Our educational toy range needs a build-it-yourself basketball game for children of eight and over, sold to schools and hobby shops.
A motor keeps the hoop moving, and the player shoots a small ball at it by hand.

1. Volume: 60,000 kits a year.
2. Moving target: the hoop and its backboard swing from side to side without help. The rim travels at least 35 mm in all, at 0.6 to 1 full swings a second.
3. Shot: the player launches a light ball, about 2 g, by finger power from a separate launcher. It must be able to drop into the hoop from 200 to 400 mm away.
4. Size: the stand, with everything that moves, stays within 180 mm wide, 165 mm deep and 190 mm high. The whole kit weighs at most 300 g with its cells.
5. Building: the child joins ready-made units and completes the circuit by hand, without tools or solder. No single fixing may need more than 50 N. Units must come apart again and fit in other positions.
6. Teaching: the working drive must be visible.
7. Power: common household alkaline cells, with at least 6 hours of running from a set.
8. Misuse: a child will hold the board still with the motor on, put cells in backwards and short the wires. Nothing may break or become dangerously hot. The electric toy standard IEC 62115 applies.
9. Strength: with the stand held down, 10 N downward on the hoop and 5 N rearward on the board; 50 N downward on the launcher.
10. Use: on a table, in dry rooms.
11. Supply: we assemble in house and buy from plastic moulders, blow moulders, press shops, die casters, spring makers, turning shops, extruders, printers, electronics assemblers and catalogue dealers.

The designer's answer:

**What has to move, and what will be abused**

The hoop weighs little. Board, post and hoop come to about 17 g, with their centre some 45 mm above the pivot. At 28 degrees of lean they ask for 0.017 × 9.81 × 0.045 × sin 28° = 3.5 mN m. The hard case is a child's hand on the board, because a geared toy motor can then break its own mountings. The drive is therefore sized by what it must not deliver.

**Swinging the hoop from below**

A hoop on a straight slide needs a crank radius of 17.5 mm for the required 35 mm, plus a rail that must not jam. A post on a pivot magnifies a small crank instead. The crank pin runs at 7 mm radius, 15 mm below the pivot, in a fork at the post's foot. The post swings asin(7/15) = 28 degrees each way. The rim is 45 mm above the pivot, so it travels 2 × 45 × sin 28° = 42 mm. The motor never reverses and needs no end switches.

The post turns on a hollow 7 mm stud behind the tray's tower. Its sleeve is 12 mm long with 0.2 mm of play, so the board's top nods about 0.2/12 × 89 = 1.5 mm. A bore only as deep as the 4.2 mm post would allow 4 mm. A lug on the stud retains the post. It passes the keyhole only at 60 degrees of lean, well outside the swing.

**Four visible gear stages**

A 3 V brushed 130 motor turns at about 10,800 rpm under load, and the crank should turn at about 53. At 48 rpm the swing would fall under 0.6 a second at about 2.4 V, where alkaline cells are far from empty. Two spur stages would need wheels of some 144 teeth, 72 mm across at module 0.5. A worm would push along the motor's shaft and load its small bearings endwise. Four spur stages, 3.5 × 3.5 × 3.5 × 4.8 = 206 to 1, keep every wheel under 25 mm. Three identical cluster gears serve the first three stages.

At the fuse's 0.4 A hold current the motor gives 0.45 mN m. Through 206 to 1 at an assumed 60 % efficiency that is 55 mN m at the crank, against about 4 needed.

The gears are acetal, and the three clusters turn on 2 mm steel axles. The case is clear ABS, so the child can follow the train.

**A clutch that protects the pegs**

Stalled at 1.2 A, the motor would put 0.24 N m on the crank, or 34 N at the pin. With the pin at its highest, 36.5 mm above the deck, and the gearbox pegs 26 mm apart, one peg would be pulled with 34 × 36.5/26 = 48 N. A peg holds an estimated 40 N.

The output gear is therefore a cup with 24 detents, and four sprung arms on the output shaft click over them at about 0.09 N m. The pin force falls to 0.09/0.007 = 13 N at mid-swing and the peg pull to 18 N. The crank's overhang puts about 32 N on the front bearing, or 1.2 MPa over its 7.6 × 3.4 mm.

Close to a reversal the crank acts as a toggle. Four degrees before the end of the swing the pin force has doubled, and it rises further after that. Play and flexing absorb part of it, but this needs a test.

**A deck that accepts other layouts**

The base is 140 mm square and 28 mm high. It has 4 mm holes on a 13 mm grid, with 11 mm square sockets between them. Tray and switch use round pegs. The gearbox uses two square ones, which resist turning.

Peg crests are 0.2 mm tight only near the root, and below that they guide with 0.2 mm of play. A crest tight over its full length would be harder to push in. The estimate is 35 N a peg, and 40 N on the gearbox.

**Cells, contacts and loose wires**

Two AA cells weigh 46 g. Two C cells weigh about 135 g and would take the 240 g kit to some 330 g. Two AAA cells hold about 0.9 Ah, or 4.5 hours at 0.2 A. AA cells hold about 2 Ah, or 10 hours.

Each cell lies between a folded spring leaf and a rigid button. Plastic lips stand 0.5 mm in front of the button, so only a cell's pip reaches it. A reversed cell makes no circuit.

A resettable fuse, 0.4 A hold and 0.8 A trip, is the link between the two cells, so a short across the pair runs through it. The child pinches the stranded leads between the coils of three spring terminals. Each lead is gripped in a 0.8 mm slit or notch where it leaves its unit. A capacitor across the motor damps radio noise.

**A launcher with no stored energy**

A spring gun needs a latch and can fire by accident. A plain lever throws only while the finger moves. The pad is 28 mm from the pivot and the ball about 50 mm, so the ball end moves 1.8 times as fast. The tongue falls back by its own weight, and the table stops the pad.

The tongue's tip slopes 20 degrees toward the hoop, because a flat tip would throw the ball almost straight up, and backward once past level. The ball is 27 mm across, and the hoop's narrow end is 29.9 mm inside.

**Making 60,000 kits**

At this volume every plastic piece except the ball is injection moulded, in ABS or, for gears and output shaft, acetal. Walls are mostly 1.2 to 2 mm, and deep faces carry 0.5 degrees of draft or more. Most pieces open in a straight pull; the tray needs a side pin for its stud, and the launcher frame two for the pivot holes. The hollow HDPE ball is blow moulded. Contacts are stamped in strip.

Motor, slide switch, fuse, capacitor, springs, axles and ST2.2 tapping screws are bought.

**Order of assembly and service**

The factory fits contacts, fuse and leads into the base and screws on the bottom. It lays motor, axles, gears and shaft into the rear case, closes it with four screws, pushes on the crank, and closes the switch block.

The child plugs in the gearbox, snaps the hoop into the board, and turns the board onto the tray's stud. The tray then goes down so that the fork drops over the crank pin. Switch, springs, leads and cells follow. Last, the launcher's lever snaps into its frame. Everything the child fits comes off again by hand. Screws give access to the gears and the fuse.

**Check against the brief**

- Rim travel: met, 42 mm against 35.
- Swing rate: met by calculation at 3 V, 53 rpm or 0.88 a second. Below about 2.2 V it falls under 0.6, so the rate on worn cells is to be tested. With some 0.5 V lost in the motor and leads, fresh cells at 3.2 V give 0.88 × 2.7/2.5 = 0.95 a second, so the upper limit of 1 is to be tested on them.
- Shot: to be tested. The rim is about 98 mm above the resting ball. A throw 15 degrees forward of upright needs 2.1 m/s to drop in at 200 mm. One at 27 degrees needs 2.35 m/s at 400 mm. The far shot depends on a sharp tap. The ball comes to 1.6 g; for 2 g its 0.8 mm wall must grow to 1 mm.
- Size: met. With the board's sweep the stand takes 162 × 146 × 170 mm of 180 × 165 × 190. The board passes 22 mm beyond the base on the left.
- Mass: estimated at 240 g, to be weighed.
- Push force: estimated at 35 to 40 N a fixing, to be tested. The tray's three pegs take 105 N together, the gearbox's two 80 N and the switch's two 70 N; if they can't be seated singly, their grip must shrink.
- Removable units, no tools: met.
- Other positions: met for each unit alone, missed for the working drive. Tray and gearbox work together in this one place, because the springs, the cell bay and the deck's edge block the others. A second working place needs a new deck layout, with springs and cell bay moved clear of it, which the model doesn't have. The buyer is to be asked whether moving single units is enough.
- Visible drive: met, through the clear case.
- Table use in dry rooms: met, nothing needs sealing.
- Running time: about 10 hours by calculation, to be tested. Only the hours above 2.2 V count; if those are under 6, the motor needs a step-up voltage regulator.
- Held board: to be tested. While the clutch slips the motor draws 0.56 A, which may not trip the fuse, so clutch wear and motor heat need a long run, and the pegs a test with the board held near a reversal. There the pull passes the 40 N a peg holds, so the clutch must slip well below 0.09 N m; the swing needs about 0.004.
- Reversed cells: met by the lips, which keep the flat end 0.5 mm off the button.
- Shorts and IEC 62115: to be tested. A short across one cell bypasses the fuse, so the open bay needs a cover, which isn't in the model yet.
- 10 N on the hoop: met by calculation. At the rim's front edge the moment of about 565 N mm gives 18 MPa in the stud and 27 MPa in the post's neck, against about 40 for ABS.
- 5 N on the board: met by calculation. At the top edge it gives 14 MPa in the stud and about 18 N on the tray's front peg, half its estimated fit.
- 50 N on the launcher: met by calculation for the frame, under 1 MPa in the 1.4 mm cheek webs. On the lever's pad the stress nears 30 MPa, and more if the push is off centre, so the lever is to be tested, and made thicker than 2.8 mm if it fails.

Two weak spots remain. The stand is light: unless held, it tips at about 2.2 N × 70/140 = 1.1 N on the target. The base needs a clamp against that, as the mass limit leaves only some 60 g for a weight. The motor's crush ribs lose their bite about 4 mm short of its front face because of their draft, so the first gear mesh must be checked on moulded parts. Full grip would take over 0.35 mm of crush instead of 0.28.

design.py (build123d, millimetres) builds the pieces and their assembly, and ends with product, the parts list, where each made piece names the folder of its shop programs. Its other words: bodies: what moves as one, the first standing still; joins: how the copies of a body hold; joints: a tree, each at 0 in the pose drawn; holds_by: the pair that keeps a setting, or hand, or load; loose: taken away before the rest moves; flexible: thin and springy; stops: copies that meet at the end of a range; loops: pins that close a linkage; couples: gears, screws, belts and cables; cables: drawn only; order: each copy with the way it comes from, and how far; show: about six seconds of the product at work; along: threaded on before the wire is fixed; beside: lies by the product; yearly: how many are made in a year; spec: the ratings, loads, sizes and flows of such a product; turn: leaves its place by turning; drives: what moves each axis; tools: tool points with their payload. Part 1 of 2:

FILE: design.py
"""A peg-base basketball kit. A geared motor rocks the hoop; a finger catapult throws the ball."""

from math import acos, asin, atan2, copysign, cos, degrees, dist, hypot, pi, radians, sin, sqrt, tan

from build123d import *


WALL = 1.6  # base and tray
THIN = 1.4  # ribs, rims and small shells
DRAFT = 0.6
CRUSH, CREST, RIB_D = 0.2, 0.3, 0.8  # crush ribs and barbs: their oversize across the fit, their land, and a round rib
PLAY, RUN = 0.15, 0.2  # play on each side of what turns, and across a gearbox journal
LEAD_IN = 0.3  # chamfer of bores and pegs

# Tapping screws ST2.2
SCREW_D, SCREW_L, SCREW_HEAD_D, SCREW_HEAD_H = 2.2, 8, 4.2, 1.8
PILOT_D, CLEAR_D, BOSS_D, WELL_D = 1.8, 2.4, 4.6, 4.8

# Base
BASE_W, BASE_R, DECK, BEVEL = 140, 9, 28, 5.5
PITCH, GRID = 13, 4  # holes and square sockets, GRID pitches to each side of the middle
HOLE_D, HOLE_DEEP, TUBE_D = 4, 5.6, 6.4
SOCKET_W, SOCKET_R, SOCKET_DEEP = 11, 2.5, 7
LATCH_TOP_W, LATCH_LOW_W, LATCH_R = 27, 20.5, 4
LATCH_STEPS, LATCH_STEP = (3.5, 12, 18), 0.4
SLOT_W, SLOT_H = 11, 1.8
GROOVE_X, GROOVE_W, GROOVE_Z, GROOVE_DEEP = (19.5, 30, 40.5), 4, 17, 0.5
BOTTOM_Z, BOTTOM_T, BOTTOM_GAP = 0.2, 1.5, 0.3
DISH_W, DISH_H = 104, 1.8  # the bottom's raised middle
BOTTOM_SCREWS = [(x * 45.5, y * 59.5) for x in (-1, 1) for y in (-1, 1)]
BOTTOM_BOSS_Z, CUP_D = 18.4, 8.2
COMB_X, COMB_Y, COMB_Z, COMB_L, COMB_PITCH = 32.9, -PITCH, 15, 8, 2.6  # grips the cell leads

# Cell bay for two IEC LR6 (AA) cells, 14.5 x 50.5 at most
CELL_D, CELL_L, CELL_NUB_D, CELL_NUB_H = 14.3, 50.3, 5.1, 1.2
BAY_X, BAY_Y, BAY_W, BAY_FLOOR, CELL_PITCH = 38.5, 25, 31, 12.4, 16.7
CELL_Z = BAY_FLOOR + CELL_D / 2
SCOOP_W, SCOOP_OUT, SCOOP_DEEP = 14, 11, 13  # finger room beside the left cell's plus end
CLIP_W, CLIP_T, CLIP_H, CLIP_CATCH, CLIP_BARB, CLIP_Y = 7, 1.3, 12.8, 10.5, 0.75, (10.5, 19.5)
SIGN_L, SIGN_W, SIGN_DEEP, SIGN_Y = 6, 1.2, 0.3, 20  # polarity signs in the floor

# Cell contacts
STRIP_T, CONTACT_W, CONTACT_H, CONTACT_R = 0.25, 9, 11.5, 0.8
LEAF_W, LEAF_TOP, LEAF_R, LEAF_CROWN, LEAF_L, LEAF_TIP = 6.4, 15, 1, 0.3, 8.8, 1.2
LEAF_LEAN, LEAF_FREE, LEAF_RETURN = 4, 11, 30  # it leans LEAF_FREE further until a cell presses it back
BUTTON_D, BUTTON_H = 4, 1
TAIL_W, TAIL_L, TAIL_HOLE_D, TAIL_HOLE_Y = 3.2, 6.5, 1.2, -4.7
GUIDE_H, GUIDE_OUT, GUIDE_LIP, GUIDE_SLIT, BARB_Z, BARB_H = 15, 1.75, 1, 0.35, 6, 0.4
LEAF_BENDS = (90, 90 - LEAF_LEAN, LEAF_RETURN)
LEAF_OUT = 2 * STRIP_T + 2 * LEAF_R + LEAF_CROWN + LEAF_L * sin(radians(LEAF_LEAN))
BUTTON_OUT = STRIP_T + BUTTON_H
CONTACT_Y = (CELL_L + LEAF_OUT + BUTTON_OUT) / 2  # from the bay's middle to a contact's back
BAY_L = 2 * CONTACT_Y + 0.4

# Tray, from the middle of its footprint on the deck
TRAY_X, TRAY_Y = -PITCH, -44
TRAY_W, TRAY_L, TRAY_R, TRAY_DRAFT = 92, 35.5, 6, 1.5
SHELF_H, BACK_H, BACK_R, BACK_Y = 19, 35.5, 4, 15.3
SIDE_H, SIDE_Y = 28, -6.5  # the sloping side walls
RAMP_W, RAMP_LOW, RAMP_Y, RAMP_R = 62, 10.3, 9, 2
RAMP_RIBS, RAMP_RIB_L, RAMP_RIB_H = (-12.5, -7.5, -2.5, 2.5), 46, 0.8
TRAY_PEGS = [(x * PITCH, y * PITCH - TRAY_Y) for x, y in ((-3, -3), (0, -4), (3, -3))]
LEG_D, LEG_T, FRONT_RIB_X, FRONT_RIB_L = 8, 1.9, 10.5, 4
PEG_L, PEG_T, PEG_CREST = 5, 1.4, 0.2
PEG_GRIP, PEG_PLAY = 1.2, 0.2  # a peg's crests are tight this far from its root, and have that play across the hole below
TOWER_W, TOWER_FRONT, TOWER_BACK, TOWER_H, TOWER_R = 35, 20.4, 23.5, 51, 5
GUSSET_Y, GUSSET_H = 10.5, 33

# Rocking post: a crank pin runs in the fork under the pivot and swings it 28 degrees each way
PIVOT_Z, PIVOT_TO_CRANK, CRANK_R = 72.5, 15, 7
POST_Y, POST_T, POST_RIM = -19.5, 4.2, 2.4  # front face, depth over the rim, width of the rim
STUD_D, STUD_BORE, COLLAR_D, RING_D = 7, 3.6, 9.5, 15
SLEEVE_D, SLEEVE_L = 10, 12  # the post's bearing, from its front face
LUG_W, LUG_R, LUG_T, KEY_ANGLE = 1.8, 4.8, 3, 60  # the post goes on leaning KEY_ANGLE to the right
LEAN = 7.3
STUD_H = PIVOT_Z - DECK
LUG_Y = POST_Y + SLEEVE_L + PLAY - TRAY_Y
STUD_END = LUG_Y + LUG_T + 2 * LEAD_IN

# Backboard, from the pivot
BOARD_W, BOARD_LOW, BOARD_TOP, BOARD_R, BOARD_CUT = 89.5, 37.5, 88.7, 4.5, 10
PLATE_T, RELIEF = 1.5, 0.9  # border and ribs stand RELIEF proud of the plate's front
BOARD_AHEAD, KNEE_LOW, KNEE_TOP, KNEE_R = 10.5, 15.5, 32, 12
NECK_W, FORK_W, FORK_L, FORK_SLOT, FORK_MOUTH, FORK_SPARE = 21, 16, 27.5, 4.1, 6, 0.6
TARGET_W, TARGET_H, TARGET_Y, LABEL_W, LABEL_H = 49.4, 29.4, 68, 38, 23
PLUG_W, PLUG_Y, PLUG_DEEP = 8.6, 43.3, 8

# Hoop, from the middle of its rim
HOOP_D, HOOP_LOW_D, HOOP_H, HOOP_T = 43, 32.5, 23.5, 1.3
HOOP_OUT, RIM_Y = 24.5, 45
SCALLOP_H, SCALLOP_TOP_W, SCALLOP_LOW_W = 10, 7.5, 13.5
FLANGE_W = 11.6
ARM_L, ARM_T, ARM_BARB = PLUG_DEEP + 2.4, 1.1, 0.4  # two arms snap through the board

# Crank
DISC_D, DISC_T, DISC_GAP, PIN_D = 18.6, 1.8, 1.2, 3.8
HUB_D, HUB_BORE, HEX_AF, HEX_L = 10.6, 7.4, 6, 7
HEX_GRIP, HEX_CRUSH = 2, 0.1  # length and oversize of three ribs at the hexagon's root
PIN_L = POST_T + DISC_GAP
DISC_Y = POST_Y + PIN_L

# Gear train of module 0.5, from the output axis on the case's seam, z toward the player
MODULE, PRESSURE, SHIFT, BACKLASH = 0.5, 20, 0.4, 0.04
Z_PINION, Z_WHEEL, Z_OUTPUT = 10, 35, 48
WHEEL_T, PINION_T, OUTPUT_T, STAGE, OUTPUT_GAP = 2, 4.4, 3.8, 2.8, 0.5
FIRST_WHEEL_Z, MOTOR_PINION_Z, MOTOR_PINION_L = -6.9, -7, 4.5
AXLE_D, AXLE_L, AXLE_Z, AXLE_BOSS_D = 2, 16, -9, 3.9
SHAFT_D, SHAFT_BORE, SHAFT_NOSE_Z, REAR_JOURNAL_D, THRUST_D = 7.6, 3.2, 12.5, 6, 10
MOTOR_X, MOTOR_Z, TRAIN_RISE = -44.5, -9, 33
RATIO = (Z_WHEEL / Z_PINION) ** 3 * Z_OUTPUT / Z_PINION

# Slip clutch: four sprung noses of the shaft click over the output gear's greased detents at about 0.09 N m, either way round
DETENTS, DETENT_CREST, DETENT_ROOT, OUTPUT_WEB, OUTPUT_PLAY = 24, 9, 9.52, 1.3, 0.1
CLUTCH_R, CLUTCH_T, SPOKE_W, NOSE_D, NOSE_ANGLE, NOSE_BITE = 8.6, 1.5, 2.4, 2, 67.5, 0.4

# Gear case
CASE_Y, CASE_LEFT, CASE_RIGHT, CASE_H, CASE_R, CASE_T = PITCH, -60, 23, 37, 5, 1.5
CASE_FRONT, CASE_REAR, BEARING_OUT = 7, 9, 1.5
BARREL_D, BARREL_FLAT, BARREL_END = 25.4, 9.7, -40
STEM_X, STEM_W, STEM_DEEP, CROSS_T, CROSS_L, CROSS_GRIP = (0, -2 * PITCH), 13, 6, 2, 6, 1.8
CASE_SCREWS = [(x, y * (CASE_H / 2 - CASE_R)) for x in (CASE_LEFT + CASE_R, CASE_RIGHT - CASE_R) for y in (-1, 1)]
SPIGOT, CASE_WELL_D, CASE_WELL_T = 1.2, 8.4, 1.8
CRADLE_T, CRADLE_GRIP, CRADLE_DRAFT, CRADLE_PIP = 1.8, 0.28, 0.5, 0.4  # crush ribs up to the can's front edge, and pips under the motor
CRANK_Z = PIVOT_Z - PIVOT_TO_CRANK
STEM_LOW = DECK - CRANK_Z

# Brushed motor 130, 3 V
MOTOR_D, MOTOR_FLATS, MOTOR_L, MOTOR_CAP, MOTOR_TABS, MOTOR_TAB_X = 20.1, 15.1, 25, 5, 3, 6.6
MOTOR_SHAFT_D, MOTOR_SHAFT_L, MOTOR_NOSE_D, MOTOR_NOSE_H = 2, 9.4, 6.15, 1.7
VOLTS, MOTOR_RPM, MOTOR_STALL, STALL_AMPS, IDLE_AMPS = 3, 12000, 0.0035, 2.1, 0.15
SUPPLY_OHMS, RUN_AMPS, FUSE_AMPS, GEAR_EFFICIENCY = 1, 0.2, 0.4, 0.6  # the ohms are those of cells, fuse and leads

# Switch block, from its middle on the deck
BLOCK_X, BLOCK_Y = 4 * PITCH, -3 * PITCH
BLOCK_W, BLOCK_L, BLOCK_H, BLOCK_SEAM, BLOCK_CUT = 16, 33, 17, 11, 3.2
WAIST_L, WAIST_DEEP = 13, 0.5
BLOCK_SCREW_Y, BLOCK_POST_H, BLOCK_WELL_D, BLOCK_WIRE_X = 10.6, 13, 6.9, 3.1
SWITCH_L, SWITCH_W, SWITCH_H, SWITCH_PIN_Y, SWITCH_PIN_L = 12.7, 6.9, 8, 4.7, 3.2  # slide switch SPDT, 3 A
SLIDER_L, SLIDER_W, SLIDER_H, SLIDER_TRAVEL = 4, 3, 4, 4
KNOB_T, KNOB_H = 1.1, 4
SWITCH_Z = BLOCK_H - THIN - SWITCH_H

# Spring terminals and leads
SPRING_D, SPRING_WIRE, SPRING_COILS, TAIL_COILS = 6, 0.7, 16, 8
SPRING_HOLE_D, SPRING_BITE, SPRING_GRIP = 4.3, 0.3, 2  # the tail clears its hole and bites into three short ribs at its foot
SPRINGS = [(PITCH, y * PITCH) for y in (0, 2, 4)]
WIRE_D, WIRE_HOLE, WIRE_PINCH, LEAD_D = 1, 1.6, 0.8, 0.5

# Catapult: y runs from the front feet to the ball's box
CATAPULT_X, CATAPULT_Y = 104, -100.5
FRAME_W, FRAME_L, FLOOR_T, CHEEK_T = 27.5, 86, 2, 4.2
TRUNNION_Y, TRUNNION_Z, APEX_R, CHEEK_L, FOOT_L, ARCH_H = 19, 16.5, 4.2, 34.5, 3, 10.5
WING_W, WING_L, WING_Y = 48.5, 20, 46.5
BOX_Y, BOX_H, SEAT_Y, SEAT_ANGLE, CHANNEL_W = 57, 11.5, 69.5, 40, 11
BALL_D, BALL_T, BALL_Z, BALL_VENT = 27, 0.8, 20, 2
LEVER_W, LEVER_T, TONGUE_L, PAD_D, PAD_Y, PAD_DISH = 9.5, 2.8, 52, 16.5, -28, 0.9
KICK_FOOT, KICK_CREST, KICK_ANGLE = 35, 42, 20  # the tongue's tip falls away toward the hoop under the ball
BELLY_W, BELLY_L, AXLE_BAR_D, TRUNNION_D, TRUNNION_IN = 12.5, 21, 4.4, 3.4, 0.8
CHEEK_X = FRAME_W / 2 - CHEEK_T
WEB_X = CHEEK_X + THIN
CHEEK_AT_PIVOT = CHEEK_X + (TRUNNION_Z - FLOOR_T) * tan(radians(DRAFT))


def dip(reach, drop):
    """The lever's slope when its lower edge, at that reach, has come down by drop."""
    return degrees(asin(drop / hypot(reach, LEVER_T / 2)) - atan2(LEVER_T / 2, reach))


LEVER_REST = dip(TONGUE_L, TRUNNION_Z - FLOOR_T)  # the tongue lies on the floor plate
LEVER_THROW = LEVER_REST + dip(PAD_D / 2 - PAD_Y, TRUNNION_Z)  # the pad meets the table

LOW = (Align.CENTER, Align.CENTER, Align.MIN)
HIGH = (Align.CENTER, Align.CENTER, Align.MAX)


def polar(radius, angle, centre=(0, 0)):
    return centre[0] + radius * cos(radians(angle)), centre[1] + radius * sin(radians(angle))


def bearing(a, b):
    return degrees(atan2(b[1] - a[1], b[0] - a[0]))


def slope(height, angle=DRAFT):
    return height * tan(radians(angle))


def pads(z, places, width, length=None, radius=0):
    """Circles, or rectangles with a length, at those places on the level z."""
    with BuildSketch(Plane.XY.offset(z)) as sketch:
        with Locations(*places):
            if length is None:
                Circle(width / 2)
            elif radius:
                RectangleRounded(width, length, radius)
            else:
                Rectangle(width, length)
    return sketch.sketch


def drafted(sketch, amount, angle=DRAFT, mode=Mode.ADD):
    """Extrudes a level sketch into the part that is being built; its sides close in by the draft angle."""
    solids = []
    for face in sketch.faces():
        way = Vector(0, 0, 1 if amount > 0 else -1)
        solid = Solid.extrude(face, way * abs(amount))
        sides = [f for f in solid.faces() if abs(f.normal_at().Z) < 0.5]
        solids.append(solid.draft(sides, Plane(face.center(), z_dir=way), angle))
    add(solids, mode=mode)


def pilots(z, places, depth):
    """Cuts holes for tapping screws, each with a lead-in."""
    drafted(pads(z, places, PILOT_D), depth, mode=Mode.SUBTRACT)
    drafted(pads(z, places, CLEAR_D), copysign(2 * LEAD_IN, depth), angle=35, mode=Mode.SUBTRACT)


def profile(plane, *corners):
    """A polygon on a plane; a corner's third number rounds it."""
    points = [c[:2] for c in corners]
    if sum(a[0] * b[1] - a[1] * b[0] for a, b in zip(points, points[1:] + points[:1])) < 0:
        points.reverse()
    with BuildSketch(plane) as sketch:
        Polygon(*points, align=None)
        for x, y, radius in (c for c in corners if len(c) > 2):
            fillet(sketch.vertices().sort_by_distance((x, y, 0))[0], radius)
    return sketch.sketch


def mirrored(*corners):
    """The right half of an outline, and then its left half."""
    return [*corners, *((-c[0], *c[1:]) for c in reversed(corners))]


ORIGIN = [(0, 0)]

# ---------------------------------------------------------------- base

SCOOP_AT = (BAY_X - BAY_W / 2, PITCH)
DECK_GRID = [(i, j) for i in range(-GRID, GRID + 1) for j in range(-GRID, GRID + 1) if (i < 2 or j < 0) and (i, j) != (1, 1)]
SOCKETS = [(i * PITCH, j * PITCH) for i, j in DECK_GRID if i % 2 and j % 2]
HOLES = [(i * PITCH, j * PITCH) for i, j in DECK_GRID if not (i % 2 and j % 2)]
CELLS = [(BAY_X + way * CELL_PITCH / 2, way) for way in (-1, 1)]  # its x, and the way along y that its plus end points
CONTACTS = [(x, end) for x, _ in CELLS for end in (-1, 1)]
TAIL_SLOTS = [(x, BAY_Y + end * (CONTACT_Y - 0.6)) for x, end in CONTACTS]
CLIPS = [Pos(BAY_X, BAY_Y + s * y, BAY_FLOOR) * Rot(0, 0, turn) for y, turn in zip(CLIP_Y, (180, 0)) for s in (-1, 1)]
CLIP_FACE, CLIP_TIP = (CELL_PITCH - CELL_D) / 2 - 2 * PLAY, (CELL_PITCH - CELL_D) / 2 + CLIP_BARB
COMB_SLOTS = [(COMB_X, COMB_Y + s * COMB_PITCH / 2) for s in (1, -1)]
SIDES = [Rot(0, 0, a) for a in (0, 90, 180, 270)]


def base_block(inset):
    """The bevelled block of the base, that far under its skin."""
    skirt = DECK - BEVEL - inset * tan(radians(22.5))
    with BuildPart() as block:
        drafted(pads(0, ORIGIN, BASE_W - 2 * inset, BASE_W - 2 * inset, BASE_R - inset), skirt)
        drafted(block.faces().sort_by(Axis.Z)[-1], DECK - inset - skirt, angle=45)
    return block.part


def latch_recess():
    """The front latch panel, wider and deeper at each step. It is only a relief"""
    outline = profile(Plane.XZ, *mirrored((LATCH_LOW_W / 2, LATCH_STEPS[0], LATCH_R), (LATCH_TOP_W / 2, DECK)))
    stairs = []
    for k, (low, top) in enumerate(zip(LATCH_STEPS, (*LATCH_STEPS[1:], DECK))):
        y = -BASE_W / 2 + WALL + k * LATCH_STEP
        stairs += [(y + slope(low), low), (y + slope(top), top)]
    with BuildPart() as recess:
        extrude(outline, BASE_W)
        extrude(profile(Plane.YZ, *stairs, (-BASE_W, DECK), (-BASE_W, LATCH_STEPS[0])), BASE_W, both=True, mode=Mode.INTERSECT)
    return recess.part


def latch_backing():
    """The wall behind the front latch panel, before the slot is cut into its foot."""
    low, skin = LATCH_STEPS[0] - WALL, -BASE_W / 2 + WALL / 2
    back = -BASE_W / 2 + 2 * WALL + 0.2
    with BuildPart() as backing:
        extrude(profile(Plane.XZ, *mirrored((LATCH_LOW_W / 2 + WALL - 0.2, low, LATCH_R + WALL), (LATCH_TOP_W / 2 + WALL, DECK))), BASE_W)
        side = profile(Plane.YZ, (skin, low), (back, low), (back + 2 * LATCH_STEP, DECK), (skin + 0.3, DECK))
        extrude(side, BASE_W, both=True, mode=Mode.INTERSECT)
        add(base_block(WALL / 2), mode=Mode.INTERSECT)
    return backing.part


def latch_slot():
    """The room under the front latch panel, which opens the slot."""
    y, top = -BASE_W / 2 + WALL, LATCH_STEPS[0] + SLOT_H
    with BuildPart() as slot:
        extrude(profile(Plane.YZ, (y, 0), (y + 3, 0), (y + 3, top), (y + slope(top), top)), SLOT_W, both=True)
        extrude(profile(Plane.XZ, *mirrored((SLOT_W / 2 + 0.1, 0), (SLOT_W / 2, top, 0.6))), BASE_W, mode=Mode.INTERSECT)
    return slot.part


def edge_grooves():
    """Three shallow grooves on each side of the front latch panel, over the bevel."""
    y = -BASE_W / 2 + GROOVE_DEEP
    knee = DECK - BEVEL - GROOVE_DEEP * tan(radians(22.5))
    with BuildPart() as grooves:
        for x in (s * x for x in GROOVE_X for s in (-1, 1)):
            corners = mirrored((GROOVE_W / 2 - 0.2, GROOVE_Z, 1.2), (GROOVE_W / 2, DECK + 1))
            extrude(profile(Plane.XZ, *((x + c[0], *c[1:]) for c in corners)), BASE_W)
        skin = (y, 0), (y + slope(knee), knee), (y + slope(knee) + DECK - knee + 1, DECK + 1), (-BASE_W, DECK + 1), (-BASE_W, 0)
        extrude(profile(Plane.YZ, *skin), BASE_W, both=True, mode=Mode.INTERSECT)
    return grooves.part


def cell_clip():
    """A sprung finger between the cells. Its barb reaches over the cell on its +x side and keeps it against the bay's wall."""
    back, lean = CLIP_FACE - CLIP_T, slope(CLIP_H)
    barb = (CLIP_FACE + slope(CLIP_CATCH - 1), CLIP_CATCH - 1), (CLIP_TIP, CLIP_CATCH), (CLIP_TIP - slope(0.5), CLIP_CATCH + 0.5), (CLIP_FACE, CLIP_H)
    with BuildPart() as clip:
        extrude(profile(Plane.XZ, (back, 0), (CLIP_FACE, 0), *barb, (back + lean, CLIP_H)), CLIP_W, both=True)
        drafted(pads(0, ORIGIN, CLIP_W, CLIP_W), CLIP_H, mode=Mode.INTERSECT)
    return clip.part


def clip_window():
    """The room under a clip's barb, open through the floor."""
    face = (CLIP_FACE - slope(THIN), -THIN), (CLIP_FACE + slope(CLIP_CATCH - 1), CLIP_CATCH - 1)
    with BuildPart() as window:
        extrude(profile(Plane.XZ, *face, (CLIP_TIP, CLIP_CATCH), (CLIP_TIP + slope(CLIP_CATCH + THIN, 5), -THIN)), CLIP_W, both=True)
        drafted(pads(-THIN, ORIGIN, 2 * CLIP_W, CLIP_W + 2 * slope(THIN)), CLIP_H, mode=Mode.INTERSECT)
    return window.part


def finger_scoop(grow):
    """A round-ended well that opens into the bay; grown, it is the wall round it."""
    with BuildPart() as scoop:
        with BuildSketch(Plane.XY.offset(DECK), mode=Mode.PRIVATE) as plan:
            with Locations(SCOOP_AT):
                SlotOverall(2 * (SCOOP_OUT + grow), SCOOP_W + 2 * grow)
        drafted(plan.sketch, -SCOOP_DEEP - grow)
        fillet(scoop.edges().group_by(Axis.Z)[0], 4 + grow)
    return scoop.part


def contact_guide():
    """A slit for a contact that faces +y. At a plus end its lips stop a reversed cell short of the button, which only the pip reaches."""
    taper = 2 * slope(GUIDE_H)
    with BuildPart() as guide:
        drafted(pads(0, [(0, (GUIDE_OUT - 1) / 2)], CONTACT_W + 2 * GUIDE_LIP + 2 * taper, GUIDE_OUT + 1), GUIDE_H)
        chamfer(guide.edges().group_by(Axis.Z)[-1].sort_by(Axis.Y)[-1], 0.4)
    with BuildPart() as slit:
        drafted(pads(GUIDE_H, [(0, GUIDE_SLIT / 2)], CONTACT_W + taper, GUIDE_SLIT + taper), -GUIDE_H)
        drafted(pads(GUIDE_H, [(0, GUIDE_OUT / 2 + PLAY)], CONTACT_W - 2 * GUIDE_LIP + taper, GUIDE_OUT + taper), -GUIDE_H)
    return guide.part, slit.part


def make_base():
    under, bay = DECK - WALL, [(BAY_X, BAY_Y)]
    grow = 2 * slope(DECK - BAY_FLOOR)
    with BuildPart() as hole:  # tapered like the pegs, with a lead-in
        drafted(pads(0, ORIGIN, HOLE_D), -HOLE_DEEP)
        drafted(pads(0, ORIGIN, HOLE_D + 0.6), -0.5, angle=45)
    with BuildPart() as spring_hole:
        ribs = [polar((HOLE_D - SPRING_BITE + RIB_D) / 2, a) for a in (0, 120, 240)]
        drafted(pads(0, ORIGIN, SPRING_HOLE_D), -HOLE_DEEP)
        drafted(pads(-HOLE_DEEP, ribs, RIB_D + 2 * slope(HOLE_DEEP)), SPRING_GRIP, mode=Mode.SUBTRACT)
        drafted(pads(SPRING_GRIP - HOLE_DEEP, ribs, RIB_D + 2 * slope(HOLE_DEEP - SPRING_GRIP)), 2 * LEAD_IN, angle=20, mode=Mode.SUBTRACT)
        drafted(pads(0, ORIGIN, SPRING_HOLE_D + 0.4), -0.7, angle=45)
    with BuildPart() as socket:
        drafted(pads(0, ORIGIN, SOCKET_W + 0.1, SOCKET_W + 0.1, SOCKET_R), -SOCKET_DEEP)
        drafted(pads(0, ORIGIN, SOCKET_W + 0.7, SOCKET_W + 0.7, SOCKET_R + 0.3), -0.5, angle=45)
    with BuildPart() as base:
        add(base_block(0))
        add(base_block(WALL), mode=Mode.SUBTRACT)
        with Locations(*SIDES):
            add(latch_backing())
            add(latch_recess(), mode=Mode.SUBTRACT)
            add(latch_slot(), mode=Mode.SUBTRACT)
            add(edge_grooves(), mode=Mode.SUBTRACT)
        # cell bay with its finger scoop, clips and polarity signs
        drafted(pads(under, bay, BAY_W + grow + 2 * THIN, BAY_L + grow + 2 * THIN, 1 + THIN), BAY_FLOOR - THIN - under)
        add(finger_scoop(THIN))
        drafted(pads(DECK, bay, BAY_W + grow, BAY_L + grow, 1), BAY_FLOOR - DECK, mode=Mode.SUBTRACT)
        add(finger_scoop(0), mode=Mode.SUBTRACT)
        with Locations(*CLIPS):
            add(cell_clip())
            add(clip_window(), mode=Mode.SUBTRACT)
        extrude(pads(BAY_FLOOR, [(x, BAY_Y + end * SIGN_Y) for x, end in CONTACTS], SIGN_L, SIGN_W), -SIGN_DEEP, mode=Mode.SUBTRACT)
        extrude(pads(BAY_FLOOR, [(x, BAY_Y + way * SIGN_Y) for x, way in CELLS], SIGN_W, SIGN_L), -SIGN_DEEP, mode=Mode.SUBTRACT)
        # guides that cover the contacts' edges
        guide, slit = contact_guide()
        with Locations(*[Pos(x, BAY_Y + end * CONTACT_Y, BAY_FLOOR) * Rot(0, 0, 90 + 90 * end) for x, end in CONTACTS]):
            add(guide)
            add(slit, mode=Mode.SUBTRACT)
        extrude(pads(BAY_FLOOR, TAIL_SLOTS, TAIL_W + 0.6, 1.2), -THIN, mode=Mode.SUBTRACT)
        # bosses for the bottom's screws
        drafted(pads(under, BOTTOM_SCREWS, BOSS_D + 0.2), BOTTOM_BOSS_Z - under)
        pilots(BOTTOM_BOSS_Z, BOTTOM_SCREWS, under - BOTTOM_BOSS_Z)
        # square sockets and peg holes
        drafted(pads(under, SOCKETS, SOCKET_W + 2 * THIN, SOCKET_W + 2 * THIN, SOCKET_R + THIN), WALL - THIN - SOCKET_DEEP)
        with Locations(*[(x, y, DECK) for x, y in SOCKETS]):
            add(socket.part, mode=Mode.SUBTRACT)
        drafted(pads(under, HOLES, TUBE_D), WALL - HOLE_DEEP, angle=1)
        with Locations(*[(x, y, DECK) for x, y in HOLES if (x, y) not in SPRINGS]):
            add(hole.part, mode=Mode.SUBTRACT)
        with Locations(*[(x, y, DECK) for x, y in SPRINGS]):
            add(spring_hole.part, mode=Mode.SUBTRACT)
        # a comb under the socket in front of the bay takes a pull on the cell leads
        drafted(pads(DECK - SOCKET_DEEP - THIN, [(COMB_X, COMB_Y)], THIN, COMB_L), COMB_Z + SOCKET_DEEP + THIN - DECK)
        drafted(pads(COMB_Z, COMB_SLOTS, 2 * THIN, WIRE_PINCH), 2 * WIRE_D, mode=Mode.SUBTRACT)
    return base.part


BOTTOM_W = BASE_W - 2 * (WALL + BOTTOM_GAP)


def bottom_dish(z, grow):
    with BuildPart() as dish:
        drafted(pads(z, ORIGIN, DISH_W + 2 * grow, DISH_W + 2 * grow, BASE_R + grow), DISH_H, angle=45)
    return dish.part


def make_base_bottom():
    """Shuts in the cell leads. It lies inside the skirt; its dished middle stiffens it and stays clear of the table"""
    top = BOTTOM_BOSS_Z - BOTTOM_Z
    with BuildPart() as bottom:
        drafted(pads(0, ORIGIN, BOTTOM_W, BOTTOM_W, BASE_R - WALL), BOTTOM_T, angle=3)
        add(bottom_dish(BOTTOM_T, slope(BOTTOM_T, 22.5)))
        add(bottom_dish(0, 0), mode=Mode.SUBTRACT)
        drafted(pads(BOTTOM_T, BOTTOM_SCREWS, CUP_D), top - BOTTOM_T, angle=1)
        drafted(pads(0, BOTTOM_SCREWS, CUP_D - 2 * THIN + 0.1), top - BOTTOM_T, angle=1, mode=Mode.SUBTRACT)
        extrude(pads(0, BOTTOM_SCREWS, CLEAR_D), top, mode=Mode.SUBTRACT)
    return bottom.part


LEAF_ROOT = LEAF_TOP - LEAF_R - STRIP_T
LEAF_RUNS = (LEAF_CROWN, LEAF_L, LEAF_TIP)  # the straight after each bend


def leaf_section():
    """The minus contact's leaf from the side: it rises from the plate, folds over, and comes down to a round knee."""
    centre, heading = (LEAF_ROOT, STRIP_T + LEAF_R), 0
    with BuildSketch(Plane.YZ) as section:
        Polygon((CONTACT_H, 0), (LEAF_ROOT, 0), (LEAF_ROOT, STRIP_T), (CONTACT_H, STRIP_T), align=None)
        for bend, run in zip(LEAF_BENDS, LEAF_RUNS):
            inner, outer = ([polar(r, heading - 90 + bend * k / 2, centre) for k in range(3)] for r in (LEAF_R, LEAF_R + STRIP_T))
            heading += bend
            with BuildLine():
                ThreePointArc(*outer)
                Polyline(outer[2], polar(run, heading, outer[2]), polar(run, heading, inner[2]), inner[2])
                ThreePointArc(*inner[::-1])
                Line(inner[0], outer[0])
            make_face()
            centre = polar(run, heading, centre)
    return section.sketch


def contact_edge():
    """The right half of a contact's plate, with its solder tail and the barb that bites into its guide."""
    half = CONTACT_W / 2
    tip = half + slope(BARB_Z) + CRUSH / 2
    tail = (TAIL_W / 2, -TAIL_L, CONTACT_R), (TAIL_W / 2, 0, STRIP_T)
    barb = (half - 0.1, BARB_Z - 1.5), (tip, BARB_Z - CREST), (tip, BARB_Z), (tip - BARB_H, BARB_Z, STRIP_T)
    return [*tail, (half - 0.1, 0, CONTACT_R), *barb, (tip - BARB_H, CONTACT_H, CONTACT_R)]


def contact_plate():
    with BuildPart() as plate:
        extrude(profile(Plane.XY, *mirrored(*contact_edge())), STRIP_T)
        extrude(pads(0, [(0, TAIL_HOLE_Y)], TAIL_HOLE_D), STRIP_T, mode=Mode.SUBTRACT)
    return plate.part


def make_cell_contact():
    """The minus contact. Its leaf presses cells from 49.2 to 50.5 long with 1.7 to 5.6 N, and a cell meets its fold before the leaf can set."""
    with BuildPart() as contact:
        add(contact_plate())
        extrude(leaf_section(), LEAF_W / 2, both=True)
    return contact.part


def make_plus_contact():
    """A rigid button for the cell's pip."""
    with BuildPart() as contact:
        add(contact_plate())
        for z, mode in ((STRIP_T, Mode.ADD), (0, Mode.SUBTRACT)):
            with Locations((0, CELL_D / 2, z)):
                Cone(BUTTON_D / 2 + BUTTON_H, BUTTON_D / 2, BUTTON_H, align=LOW, mode=mode)
    return contact.part


# ---------------------------------------------------------------- tray, backboard, hoop


def peg_cone(hole, length, grip):
    """Bounds a peg's ribs. Their crests grip at the root and only guide below it, so that a child can plug the unit in"""
    root, shank = (hole + CRUSH) / 2, (hole - PEG_PLAY) / 2
    tip = shank - slope(length - LEAD_IN)
    with BuildPart() as cone:
        land = (root + slope(1), 1), (root - slope(grip), -grip)
        guide = (shank - slope(grip + LEAD_IN), -grip - LEAD_IN), (tip, LEAD_IN - length), (tip - LEAD_IN, -length)
        revolve(profile(Plane.XZ, (0, 1), *land, *guide, (0, -length)), Axis.Z)
    return cone.part


def ribbed_peg():
    """A cross with four crests, for a round hole of the deck."""
    tip, half = (HOLE_D + CRUSH) / 2 + 0.02, PEG_T / 2
    crest = PEG_CREST / 2 + slope(PEG_L) / 2
    quarter = (crest, tip), (half, tip - half), (half, half), (tip - half, half), (tip, crest)
    with BuildPart() as peg:
        drafted(profile(Plane.XY, *mirrored(*quarter, *((x, -y) for x, y in reversed(quarter)))), -PEG_L)
        add(peg_cone(HOLE_D, PEG_L, PEG_GRIP), mode=Mode.INTERSECT)
    return peg.part


def tray_block(inset, height):
    x, y = TRAY_W / 2 - inset, TRAY_L / 2 - inset
    with BuildPart() as block:
        drafted(profile(Plane.XY, *mirrored((x, -y, TRAY_R - inset), (x, y))), height, angle=TRAY_DRAFT)
    return block.part


def ramp_z(y):
    return RAMP_LOW + (SHELF_H - RAMP_LOW) * (y + TRAY_L / 2) / (RAMP_Y + TRAY_L / 2)


def ramp_room(grow):
    """The sloping way by which the ball rolls out to the player."""
    way = Vector(0, 1, ramp_z(1) - ramp_z(0))
    half, high = RAMP_W / 2 + grow, 2 * SHELF_H
    section = Plane(origin=(0, -TRAY_L, ramp_z(-TRAY_L)), x_dir=(1, 0, 0), z_dir=-way)
    with BuildPart() as room:
        extrude(profile(section, *mirrored((half, -grow, RAMP_R + grow), (half + slope(high, 3), high))), -3 * TRAY_L)
        extrude(pads(0, ORIGIN, TRAY_W, 2 * TRAY_L), SHELF_H, mode=Mode.INTERSECT)
    return room.part


def behind_tower():
    """All that lies behind the tower. Its back is one flush face, on which the fork finds no edge however it is tilted."""
    back = (TOWER_BACK - slope(STUD_H), 0), (TOWER_BACK, STUD_H), (TOWER_BACK - slope(WALL), STUD_H + WALL)
    with BuildPart() as room:
        extrude(profile(Plane.YZ, *back, (2 * TRAY_L, STUD_H + WALL), (2 * TRAY_L, 0)), TOWER_W, both=True)
    return room.part


def make_tray():
    stud = Plane(origin=(0, TOWER_FRONT + WALL, STUD_H), x_dir=(1, 0, 0), z_dir=(0, 1, 0))
    stud_l, back_top = STUD_END - TOWER_FRONT - WALL, BACK_Y + slope(BACK_H - SHELF_H)
    collar_l, plate_top = POST_Y - PLAY - TRAY_Y - TOWER_FRONT - WALL, TOWER_FRONT + slope(STUD_H - SHELF_H)
    with BuildPart() as hollow:
        add(tray_block(WALL, SHELF_H - WALL))
        drafted(pads(0, [(0, TOWER_FRONT - 3)], TOWER_W - 2 * WALL, 6), SHELF_H - WALL)
        add(ramp_room(WALL), mode=Mode.SUBTRACT)
        # three finned legs, the outer ones tied to the side walls, and two ribs behind the front wall
        for x, y in TRAY_PEGS:
            tie = copysign(1, x) if x else 0
            drafted(pads(SHELF_H, [(x + tie, y)], LEG_D + 0.4 + 2 * abs(tie), LEG_T), -SHELF_H, mode=Mode.SUBTRACT)
        drafted(pads(SHELF_H, TRAY_PEGS, LEG_T, LEG_D + 0.4), -SHELF_H, mode=Mode.SUBTRACT)
        drafted(pads(SHELF_H, [(s * FRONT_RIB_X, -TRAY_L / 2 + WALL) for s in (-1, 1)], WALL, 2 * FRONT_RIB_L), -SHELF_H, mode=Mode.SUBTRACT)
    with BuildPart() as tower:  # its sides run forward as two gussets
        drafted(pads(0, [(0, (GUSSET_Y + TOWER_BACK) / 2)], TOWER_W, TOWER_BACK - GUSSET_Y + 2), STUD_H + WALL)
        add(behind_tower(), mode=Mode.SUBTRACT)
        gusset = (0, SHELF_H), (GUSSET_Y, SHELF_H), (BACK_Y + 0.8, GUSSET_H), (BACK_Y + 1, BACK_H)
        plate = (TOWER_FRONT + slope(BACK_H - SHELF_H), BACK_H), (plate_top + slope(WALL), STUD_H + WALL), (0, STUD_H + WALL)
        extrude(profile(Plane.YZ, *gusset, *plate), TRAY_W, both=True, mode=Mode.SUBTRACT)
    with BuildPart() as crest:  # the rounded plate on top of the tower
        drafted(pads(STUD_H, [(0, plate_top + WALL / 2)], TOWER_W, WALL), TOWER_H - STUD_H)
        half = TOWER_W / 2 - slope(STUD_H) - 0.2
        extrude(profile(Plane.XZ, *mirrored((half, STUD_H), (half - 0.2, TOWER_H, TOWER_R))), -TRAY_L, mode=Mode.INTERSECT)
    with BuildPart() as tray:
        add(tray_block(0, BACK_H))
        # back wall and sloping side walls
        drafted(pads(BACK_H, [(0, back_top - TRAY_L)], TRAY_W - 2 * (THIN + slope(SIDE_H, TRAY_DRAFT)), 2 * TRAY_L), SHELF_H - BACK_H, mode=Mode.SUBTRACT)
        sides = (-TRAY_L, SHELF_H), (SIDE_Y, SHELF_H), (BACK_Y + slope(SIDE_H - SHELF_H), SIDE_H), (back_top, BACK_H), (-TRAY_L, BACK_H)
        extrude(profile(Plane.YZ, *sides), TRAY_W, both=True, mode=Mode.SUBTRACT)
        fillet(tray.edges().group_by(Axis.Z)[-1].filter_by(Axis.Y), BACK_R)
        # tower, set back in a niche
        add([tower.part, crest.part])
        drafted(pads(STUD_H, [(0, plate_top - 6)], TOWER_W - 2 * WALL - 0.2, 12), SHELF_H - STUD_H, mode=Mode.SUBTRACT)
        add([ramp_room(0), hollow.part], mode=Mode.SUBTRACT)
        for y in RAMP_RIBS:
            z = ramp_z(y)
            rib = profile(Plane.YZ, (y - 0.8, z - 0.6), (y + 0.8, z - 0.2), (y + 0.5, z + RAMP_RIB_H), (y - 0.5, z + RAMP_RIB_H))
            extrude(rib, RAMP_RIB_L / 2, both=True)
        # pegs
        with Locations(*TRAY_PEGS):
            add(ribbed_peg())
        # pivot stud with its collar and bayonet lug
        with Locations(stud):
            Cylinder(COLLAR_D / 2, collar_l, align=LOW)
            Cone(STUD_D / 2 + slope(collar_l), STUD_D / 2 - slope(stud_l - collar_l), stud_l, align=LOW)
        chamfer(tray.edges().group_by(Axis.Y)[-1], LEAD_IN)
        drafted(pads(STUD_H, [(0, LUG_Y + LUG_T / 2)], LUG_W, LUG_T), LUG_R)
        add(stud_bore(stud_l), mode=Mode.SUBTRACT)
    return tray.part


def stud_bore(length):
    with BuildPart() as bore:
        with Locations(Plane(origin=(0, TOWER_FRONT + WALL + 0.2, STUD_H), z_dir=(0, 1, 0))):
            Cone(STUD_BORE / 2, STUD_BORE / 2 + slope(length), length, align=LOW)
    return bore.part


def board_face(behind):
    """All that lies in front of the cranked face of post and board, that far behind it."""
    shift = behind * tan(atan2(BOARD_AHEAD, KNEE_TOP - KNEE_LOW) / 2)
    knees = (KNEE_LOW + shift, -behind, KNEE_R + behind), (KNEE_TOP + shift, BOARD_AHEAD - behind, KNEE_R - behind)
    far = 2 * BOARD_TOP
    with BuildPart() as front:
        extrude(profile(Plane.YZ, (-far, -behind), *knees, (far, BOARD_AHEAD - behind), (far, far), (-far, far)), far, both=True)
    return front.part


def board_outline(inset, post_inset):
    half, cut = BOARD_W / 2 - inset, inset * tan(radians(22.5))
    return mirrored(
        (FORK_W / 2 - post_inset, inset - FORK_L, 2.5 - inset),
        (NECK_W / 2 - post_inset, BOARD_LOW + inset, 3 + inset),
        (BOARD_W / 2 - BOARD_CUT - cut, BOARD_LOW + inset, BOARD_R - inset),
        (half, BOARD_LOW + BOARD_CUT + cut, BOARD_R - inset),
        (half, BOARD_TOP - inset, BOARD_R - inset),
    )


def fork_slot(z, grow):
    """The way of the crank pin; its mouth flares to find the pin."""
    top, flare = CRANK_R - PIVOT_TO_CRANK + FORK_SPARE, -PIVOT_TO_CRANK - CRANK_R - FORK_SPARE
    half = FORK_SLOT / 2 + grow
    with BuildSketch(Plane.XY.offset(z)) as slot:
        Polygon(*mirrored((FORK_MOUTH / 2 + grow, -FORK_L), (half, flare), (half, top)), align=None)
        with Locations((0, top)):
            Circle(half)
    return slot.sketch


def keyed(z, diameter, grow):
    """A circle on the pivot and, that much larger than the lug, the way by which it passes."""
    with BuildSketch(Plane.XY.offset(z)) as sketch:
        Circle(diameter / 2)
        Rectangle(LUG_R + grow, LUG_W + 2 * grow, rotation=90 + KEY_ANGLE, align=(Align.MIN, Align.CENTER))
    return sketch.sketch


def board_holes():
    """The keyhole, which tapers as the stud does, and the square hole for the hoop, each with a lead-in."""
    plug = PLUG_W + 2 * slope(PLUG_DEEP)
    with BuildPart() as holes:
        drafted(keyed(0, STUD_D + RUN, PLAY + slope(SLEEVE_L)), -SLEEVE_L)
        drafted(pads(0, ORIGIN, STUD_D + RUN + 2 * LEAD_IN), -2 * LEAD_IN, angle=45)
        drafted(pads(BOARD_AHEAD, [(0, PLUG_Y)], plug, plug), -PLUG_DEEP)
        drafted(pads(BOARD_AHEAD, [(0, PLUG_Y)], plug + 0.8, plug + 0.8), -0.5, angle=45)
    return holes.part


def make_backboard():
    front, depth = Plane.XY.offset(BOARD_AHEAD), BOARD_AHEAD + POST_T
    with BuildSketch() as ring:  # a round rib over the pivot
        Circle(RING_D / 2)
        Circle(RING_D / 2 - THIN, mode=Mode.SUBTRACT)
        Rectangle(RING_D, RING_D, align=(Align.CENTER, Align.MIN), mode=Mode.INTERSECT)
    with BuildSketch(front) as panels:  # the hollows between the rim and the ribs
        add(profile(Plane.XY, *board_outline(THIN, POST_RIM)))
        with Locations((0, TARGET_Y)):
            Rectangle(BOARD_W, THIN - 0.2, mode=Mode.SUBTRACT)
        with Locations((0, (PLUG_Y + BOARD_TOP) / 2)):
            Rectangle(THIN - 0.2, BOARD_TOP - PLUG_Y, mode=Mode.SUBTRACT)
        with Locations((0, TARGET_Y)):
            Rectangle(TARGET_W, TARGET_H, mode=Mode.SUBTRACT)
            Rectangle(TARGET_W - 2 * THIN, TARGET_H - 2 * THIN)
        with Locations((0, PLUG_Y)):
            Rectangle(FLANGE_W, FLANGE_W, mode=Mode.SUBTRACT)
        add([keyed(0, SLEEVE_D, WALL), ring.sketch, fork_slot(0, THIN)], mode=Mode.SUBTRACT)
    with BuildPart() as hollows:
        extrude(panels.sketch, -depth)
        add(board_face(RELIEF + PLATE_T), mode=Mode.SUBTRACT)
    with BuildPart() as fields:  # the same pattern in low relief on the board's front
        extrude(panels.sketch, -RELIEF)
        extrude(pads(BOARD_AHEAD, [(0, 0)], BOARD_W, 2 * (BOARD_LOW + THIN)), -RELIEF, mode=Mode.SUBTRACT)
    with BuildPart() as board:
        drafted(profile(front, *board_outline(0, 0)), -depth)
        add(board_face(POST_T), mode=Mode.INTERSECT)
        add(board_face(0), mode=Mode.SUBTRACT)
        add([hollows.part, fields.part], mode=Mode.SUBTRACT)
        drafted(fork_slot(-POST_T, slope(POST_T)), POST_T, mode=Mode.SUBTRACT)
        # bearing sleeve and the hoop's socket, both on the back
        drafted(keyed(-POST_T, SLEEVE_D, WALL), POST_T - SLEEVE_L)
        drafted(pads(BOARD_AHEAD - POST_T, [(0, PLUG_Y)], FLANGE_W, FLANGE_W), POST_T - PLUG_DEEP)
        add(board_holes(), mode=Mode.SUBTRACT)
        # the field for the sticker
        extrude(pads(BOARD_AHEAD, [(0, TARGET_Y)], LABEL_W, LABEL_H), -RELIEF - 0.2, mode=Mode.SUBTRACT)
    return board.part


def hoop_room():
    with BuildPart() as room:
        Cone(HOOP_LOW_D / 2 - HOOP_T, HOOP_D / 2 - HOOP_T, HOOP_H, align=HIGH)
    return room.part


def snap_arm(side):
    """One arm of the hoop from above. Its barb catches behind the board's socket, where two fingers pinch it free."""
    outer, back = PLUG_W / 2, HOOP_OUT + PLUG_DEEP + 0.1
    barb = (outer, back), (outer + ARM_BARB, back), (outer + ARM_BARB, back + 2 * CREST), (outer - 0.15, HOOP_OUT + ARM_L)
    root = (outer - ARM_T, HOOP_OUT - 0.1, 0.7), (outer - 2 * ARM_T, HOOP_OUT - 0.1), (outer - 2 * ARM_T, HOOP_OUT - WALL / 2)
    corners = (outer, HOOP_OUT - WALL / 2), *barb, (outer - ARM_T, HOOP_OUT + ARM_L), *root
    return profile(Plane.XY, *((side * c[0], *c[1:]) for c in corners))


def make_hoop():
    low, mid = -HOOP_H, PLUG_Y - RIM_Y
    notch = mirrored((SCALLOP_LOW_W, low - 1), (SCALLOP_LOW_W, low), (SCALLOP_LOW_W / 2, low, 4), (SCALLOP_TOP_W / 2, low + SCALLOP_H, 3.5))
    with BuildPart() as hoop:
        Cone(HOOP_LOW_D / 2, HOOP_D / 2, HOOP_H, align=HIGH)
        # flange and snap arms; two webs tie them to the cone
        for way in (-1, 1):
            drafted(pads(0, [(0, HOOP_OUT - WALL / 2)], FLANGE_W, WALL), mid + way * FLANGE_W / 2)
            for side in (-1, 1):
                drafted(snap_arm(side), mid + way * (PLUG_W - PLAY) / 2)
        webs = [(s * (PLUG_W - THIN) / 2, HOOP_OUT - WALL / 2 - 3.5) for s in (-1, 1)]
        drafted(pads(0, webs, THIN + 0.1, 7), mid - PLUG_W / 2)
        add(hoop_room(), mode=Mode.SUBTRACT)
        for angle in (45, 135):
            extrude(profile(Plane.XZ.rotated((0, 0, angle)), *notch), HOOP_D, both=True, mode=Mode.SUBTRACT)
    return hoop.part


# ---------------------------------------------------------------- gearbox

STAGE_CENTRES = MODULE * (Z_PINION + Z_WHEEL) / 2
OUTPUT_CENTRES = MODULE * (Z_PINION + Z_OUTPUT) / 2
MOTOR_AT = (MOTOR_X, 0)
AXLES = [polar(STAGE_CENTRES, 0, MOTOR_AT)]
AXLES.append(polar(STAGE_CENTRES, TRAIN_RISE, AXLES[0]))
SPAN = hypot(*AXLES[1])
SPREAD = degrees(acos((OUTPUT_CENTRES**2 + SPAN**2 - STAGE_CENTRES**2) / (2 * OUTPUT_CENTRES * SPAN)))
AXLES.append(polar(OUTPUT_CENTRES, bearing((0, 0), AXLES[1]) + SPREAD))
WHEEL_Z = [FIRST_WHEEL_Z + k * STAGE for k in range(3)]
OUTPUT_Z = WHEEL_Z[2] + WHEEL_T + OUTPUT_GAP
FRONT_IN, REAR_IN = CASE_FRONT - CASE_T, CASE_T - CASE_REAR
CASE_MID, CASE_W = [((CASE_LEFT + CASE_RIGHT) / 2, 0)], CASE_RIGHT - CASE_LEFT
MOTOR_TAIL = MOTOR_Z - MOTOR_L
WIRE_WAYS = [(MOTOR_X, s * MOTOR_TAB_X) for s in (1, -1)]
CRADLE_TOP = MOTOR_Z - 0.5
OUTPUT_TOP = OUTPUT_Z + OUTPUT_T
CLUTCH_TOP, THRUST_Z = OUTPUT_TOP - OUTPUT_WEB - OUTPUT_PLAY, OUTPUT_TOP + OUTPUT_PLAY


def teeth(count, z):
    """An involute gear outline on the level z, with a tooth on +x. Pinions are shifted out, wheels in."""
    shift, addendum = (SHIFT, 0.95) if count == Z_PINION else (-SHIFT, 1)
    pitch = MODULE * count / 2
    base, tip, root = pitch * cos(radians(PRESSURE)), pitch + MODULE * (addendum + shift), pitch - MODULE * (1.25 - shift)
    thick = MODULE * (pi / 2 + 2 * shift * tan(radians(PRESSURE))) - BACKLASH

    def half_angle(r):
        a, b = radians(PRESSURE), acos(base / r)
        return degrees(thick / (2 * pitch) + tan(a) - a - tan(b) + b)

    start = max(base, root)
    radii = start, start + 0.45 * (tip - start), tip
    step, outline = 360 / count, []
    foot = 0.8 * (step / 2 - half_angle(start))
    for middle in (k * step for k in range(count)):
        up, down = ([polar(r, middle + s * half_angle(r)) for r in radii] for s in (-1, 1))
        gap = down[0], *(polar(root, middle + step / 2 + s * foot) for s in (-1, 1)), polar(start, middle + step - half_angle(start))
        outline += [Edge.make_three_point_arc(*up), Edge.make_line(up[2], down[2]), Edge.make_three_point_arc(*down[::-1])]
        outline += map(Edge.make_line, gap, gap[1:])
    with BuildSketch(Plane.XY.offset(z)) as gear:
        add(Face(Wire(outline)))
    return gear.sketch


def make_motor_pinion():
    """Four ribs in its bore grip the motor's shaft"""
    ribs = [polar((MOTOR_SHAFT_D - CRUSH + RIB_D) / 2, a) for a in range(45, 360, 90)]
    with BuildPart() as bore:
        extrude(pads(0, ORIGIN, MOTOR_SHAFT_D - 0.02), MOTOR_PINION_L)
        extrude(pads(0, ribs, RIB_D), MOTOR_PINION_L, mode=Mode.SUBTRACT)
    with BuildPart() as pinion:
        extrude(teeth(Z_PINION, 0), MOTOR_PINION_L)
        add(bore.part, mode=Mode.SUBTRACT)
        Cone(MOTOR_SHAFT_D / 2 + 0.2, MOTOR_SHAFT_D / 2 - 0.2, 0.7, align=LOW, mode=Mode.SUBTRACT)
    return pinion.part


def make_cluster_gear():
    with BuildPart() as gear:
        extrude(teeth(Z_WHEEL, 0), WHEEL_T)
        extrude(teeth(Z_PINION, WHEEL_T), PINION_T)
        extrude(pads(0, ORIGIN, AXLE_D + PLAY), WHEEL_T + PINION_T, mode=Mode.SUBTRACT)
        Cone(AXLE_D / 2 + LEAD_IN, AXLE_D / 2, LEAD_IN, align=LOW, mode=Mode.SUBTRACT)
    return gear.part


def hexagon(z, across):
    with BuildSketch(Plane.XY.offset(z)) as sketch:
        RegularPolygon(across / 2, 6, major_radius=False)
    return sketch.sketch


def make_output_gear():
    """A cup that rides on the output shaft, with the clutch's detents inside its rim."""
    detents = [polar((DETENT_ROOT, DETENT_CREST)[k % 2], NOSE_ANGLE + 180 * k / DETENTS) for k in range(2 * DETENTS)]
    with BuildPart() as gear:
        extrude(teeth(Z_OUTPUT, OUTPUT_Z), OUTPUT_T)
        extrude(profile(Plane.XY.offset(OUTPUT_Z), *detents), OUTPUT_T - OUTPUT_WEB, mode=Mode.SUBTRACT)
        drafted(pads(OUTPUT_Z, ORIGIN, 2 * DETENT_ROOT + 0.2), 0.7, angle=45, mode=Mode.SUBTRACT)
        extrude(pads(OUTPUT_Z, ORIGIN, SHAFT_D + OUTPUT_PLAY), OUTPUT_T, mode=Mode.SUBTRACT)
        drafted(pads(OUTPUT_TOP - OUTPUT_WEB, ORIGIN, SHAFT_D + 2 * LEAD_IN), LEAD_IN, angle=45, mode=Mode.SUBTRACT)
    return gear.part


def clutch_arms():
    """Two spokes, each with a curved arm to either side that ends in a round nose."""
    noses = [polar(DETENT_CREST + NOSE_BITE - NOSE_D / 2, half + s * NOSE_ANGLE) for half in (0, 180) for s in (-1, 1)]
    with BuildSketch(Plane.XY.offset(OUTPUT_Z)) as arms:
        Circle(CLUTCH_R)
        Circle(CLUTCH_R - CLUTCH_T, mode=Mode.SUBTRACT)
        for half in (0, 180):
            Polygon((0, 0), *(polar(2 * CLUTCH_R, half + a) for a in (NOSE_ANGLE, 180 - NOSE_ANGLE)), align=None, mode=Mode.SUBTRACT)
        Rectangle(2 * CLUTCH_R - CLUTCH_T, SPOKE_W)
        Circle(THRUST_D / 2)
        fillet([v for v in arms.vertices() if abs(abs(v.Y) - SPOKE_W / 2) < 0.01], 0.6)
        with Locations(*noses):
            Circle(NOSE_D / 2)
    return arms.sketch

def make_output_shaft():
    """Hollow shaft and clutch arms in one; the hexagon nose drives the crank, and its ribs hold it on."""
    rear = -CASE_REAR - BEARING_OUT
    with BuildPart() as shaft:
        extrude(clutch_arms(), CLUTCH_TOP - OUTPUT_Z)
        # front journal and nose
        extrude(pads(CLUTCH_TOP, ORIGIN, SHAFT_D), OUTPUT_TOP - CLUTCH_TOP)
        drafted(pads(OUTPUT_TOP, ORIGIN, SHAFT_D), SHAFT_NOSE_Z - OUTPUT_TOP)
        drafted(hexagon(SHAFT_NOSE_Z, HEX_AF - PLAY), HEX_L)
        chamfer(shaft.edges().group_by(Axis.Z)[-1], LEAD_IN)
        drafted(pads(SHAFT_NOSE_Z, [polar((HEX_AF + HEX_CRUSH - RIB_D) / 2, a) for a in range(30, 360, 120)], RIB_D), HEX_GRIP)
        # rear shaft and journal
        drafted(pads(OUTPUT_Z, ORIGIN, SHAFT_D + 0.4), REAR_IN + PLAY - OUTPUT_Z)
        extrude(pads(REAR_IN + PLAY, ORIGIN, REAR_JOURNAL_D), rear - REAR_IN - PLAY)
        chamfer(shaft.edges().group_by(Axis.Z)[0], LEAD_IN)
        # cored from both ends
        drafted(pads(SHAFT_NOSE_Z + HEX_L, ORIGIN, SHAFT_BORE + 0.2), OUTPUT_TOP - SHAFT_NOSE_Z - HEX_L, mode=Mode.SUBTRACT)
        drafted(pads(rear, ORIGIN, SHAFT_BORE + 0.2), OUTPUT_TOP - CASE_T - rear, mode=Mode.SUBTRACT)
    return shaft.part


CRANK_L = CASE_Y - SHAFT_NOSE_Z - DISC_Y


def make_crank():
    with BuildPart() as crank:
        extrude(pads(0, ORIGIN, DISC_D), -DISC_T)
        drafted(pads(-DISC_T, ORIGIN, HUB_D), DISC_T - CRANK_L)
        drafted(pads(0, [(CRANK_R, 0)], PIN_D), PIN_L)
        chamfer(crank.edges().group_by(Axis.Z)[-1], 0.4)
        fillet(crank.edges().filter_by_position(Axis.Z, 0, 0).sort_by(SortBy.RADIUS)[0], 0.3)
        drafted(pads(0, ORIGIN, HUB_BORE + 0.2), HEX_L - CRANK_L, mode=Mode.SUBTRACT)
        drafted(hexagon(-CRANK_L, HEX_AF), HEX_L, mode=Mode.SUBTRACT)
        drafted(hexagon(-CRANK_L, HEX_AF + 0.6), 0.6, angle=30, mode=Mode.SUBTRACT)
        drafted(pads(-DISC_T, [(CRANK_R, 0)], 1.5), DISC_T + 2.5, mode=Mode.SUBTRACT)
    return crank.part


def case_half(depth):
    """A tray with two hollow stems under it, open at the seam; depth is negative for the rear one."""
    way = 1 if depth > 0 else -1
    stems = [(x, (STEM_LOW - CASE_H / 2) / 2) for x in STEM_X]
    height = -STEM_LOW - CASE_H / 2
    with BuildPart() as half:
        drafted(pads(0, CASE_MID, CASE_W, CASE_H, CASE_R), depth, angle=1)
        fillet(half.edges().group_by(Axis.Z)[-1 if way > 0 else 0], 1.8)
        drafted(pads(0, [(x, y + 0.6) for x, y in stems], STEM_W, height + 1.2), way * STEM_DEEP)
        drafted(pads(0, CASE_MID, CASE_W - 2 * CASE_T, CASE_H - 2 * CASE_T, CASE_R - CASE_T), depth - way * CASE_T, angle=1, mode=Mode.SUBTRACT)
        drafted(pads(0, [(x, y + THIN / 2) for x, y in stems], STEM_W - 2 * THIN, height - THIN), way * (STEM_DEEP - THIN), mode=Mode.SUBTRACT)
    return half.part


def make_gear_case_front():
    seat = AXLE_Z + AXLE_L + 0.2
    with BuildPart() as case:
        add(case_half(CASE_FRONT))
        # screw bosses, whose ends are the pilots of the two halves
        drafted(pads(FRONT_IN, CASE_SCREWS, BOSS_D), -FRONT_IN - SPIGOT)
        chamfer(case.edges().group_by(Axis.Z)[0], LEAD_IN)
        pilots(-SPIGOT, CASE_SCREWS, FRONT_IN + SPIGOT)
        # axle seats
        for at, z in zip(AXLES, WHEEL_Z):
            end = z + WHEEL_T + PINION_T + PLAY
            drafted(pads(FRONT_IN, [at], AXLE_BOSS_D + 2 * slope(FRONT_IN - end)), end - FRONT_IN)
            extrude(pads(CASE_FRONT, [at], AXLE_BOSS_D + 0.6), BEARING_OUT)
            drafted(pads(end, [at], AXLE_D + 0.02 + 2 * slope(seat - end)), seat - end, mode=Mode.SUBTRACT)
            drafted(pads(end, [at], AXLE_D + 2 * LEAD_IN), 2 * LEAD_IN, angle=45, mode=Mode.SUBTRACT)
        # output bearing, with a thrust ring for the gear
        extrude(pads(THRUST_Z, ORIGIN, SHAFT_D + RUN + 2 * CASE_T), CASE_FRONT + BEARING_OUT - THRUST_Z)
        extrude(pads(THRUST_Z, ORIGIN, SHAFT_D + RUN), CASE_FRONT + BEARING_OUT - THRUST_Z, mode=Mode.SUBTRACT)
        drafted(pads(THRUST_Z, ORIGIN, SHAFT_D + RUN + 2 * LEAD_IN), 2 * LEAD_IN, angle=45, mode=Mode.SUBTRACT)
        # a half tube that holds the motor in its barrel
        with BuildSketch(Plane.XY.offset(FRONT_IN), mode=Mode.PRIVATE) as tube:
            with Locations(MOTOR_AT):
                Circle(6.6)
                Circle(6.6 - CASE_T, mode=Mode.SUBTRACT)
                Rectangle(MOTOR_D, MOTOR_D, align=(Align.MAX, Align.CENTER), mode=Mode.INTERSECT)
        drafted(tube.sketch, MOTOR_Z + 0.1 - FRONT_IN)
    return case.part


def barrel_outline(z, inset):
    with BuildSketch(Plane.XY.offset(z)) as outline:
        with Locations(MOTOR_AT):
            Circle(BARREL_D / 2 - inset)
        with Locations((MOTOR_X + BARREL_FLAT - inset, 0)):
            Rectangle(BARREL_D, BARREL_D, align=(Align.MIN, Align.CENTER), mode=Mode.SUBTRACT)
    return outline.sketch


def cross_peg():
    """A cross with four crests, for a square socket of the deck; it hangs toward -y, and its root reaches into a stem."""
    tip, half = (SOCKET_W + 0.1 + CRUSH) / 2 + 0.02, CROSS_T / 2
    narrow = half - slope(tip)
    side = (half, 0), (tip, 0), (tip - 0.1, -PEG_CREST), (tip - CROSS_T, -CROSS_T), (half, -CROSS_T)
    section = mirrored((PEG_CREST / 2, tip), (narrow, tip - half), *side, (narrow, half - tip), (PEG_CREST / 2, -tip))
    with BuildPart() as peg:
        extrude(profile(Plane.XZ.offset(-PLAY), *section), CROSS_L + PLAY)
        add(Rot(-90, 0, 0) * peg_cone(SOCKET_W + 0.1, CROSS_L, CROSS_GRIP), mode=Mode.INTERSECT)
        Box(STEM_W, 1, STEM_W, align=(Align.CENTER, Align.MIN, Align.MIN), mode=Mode.SUBTRACT)  # room for the front half
    return peg.part
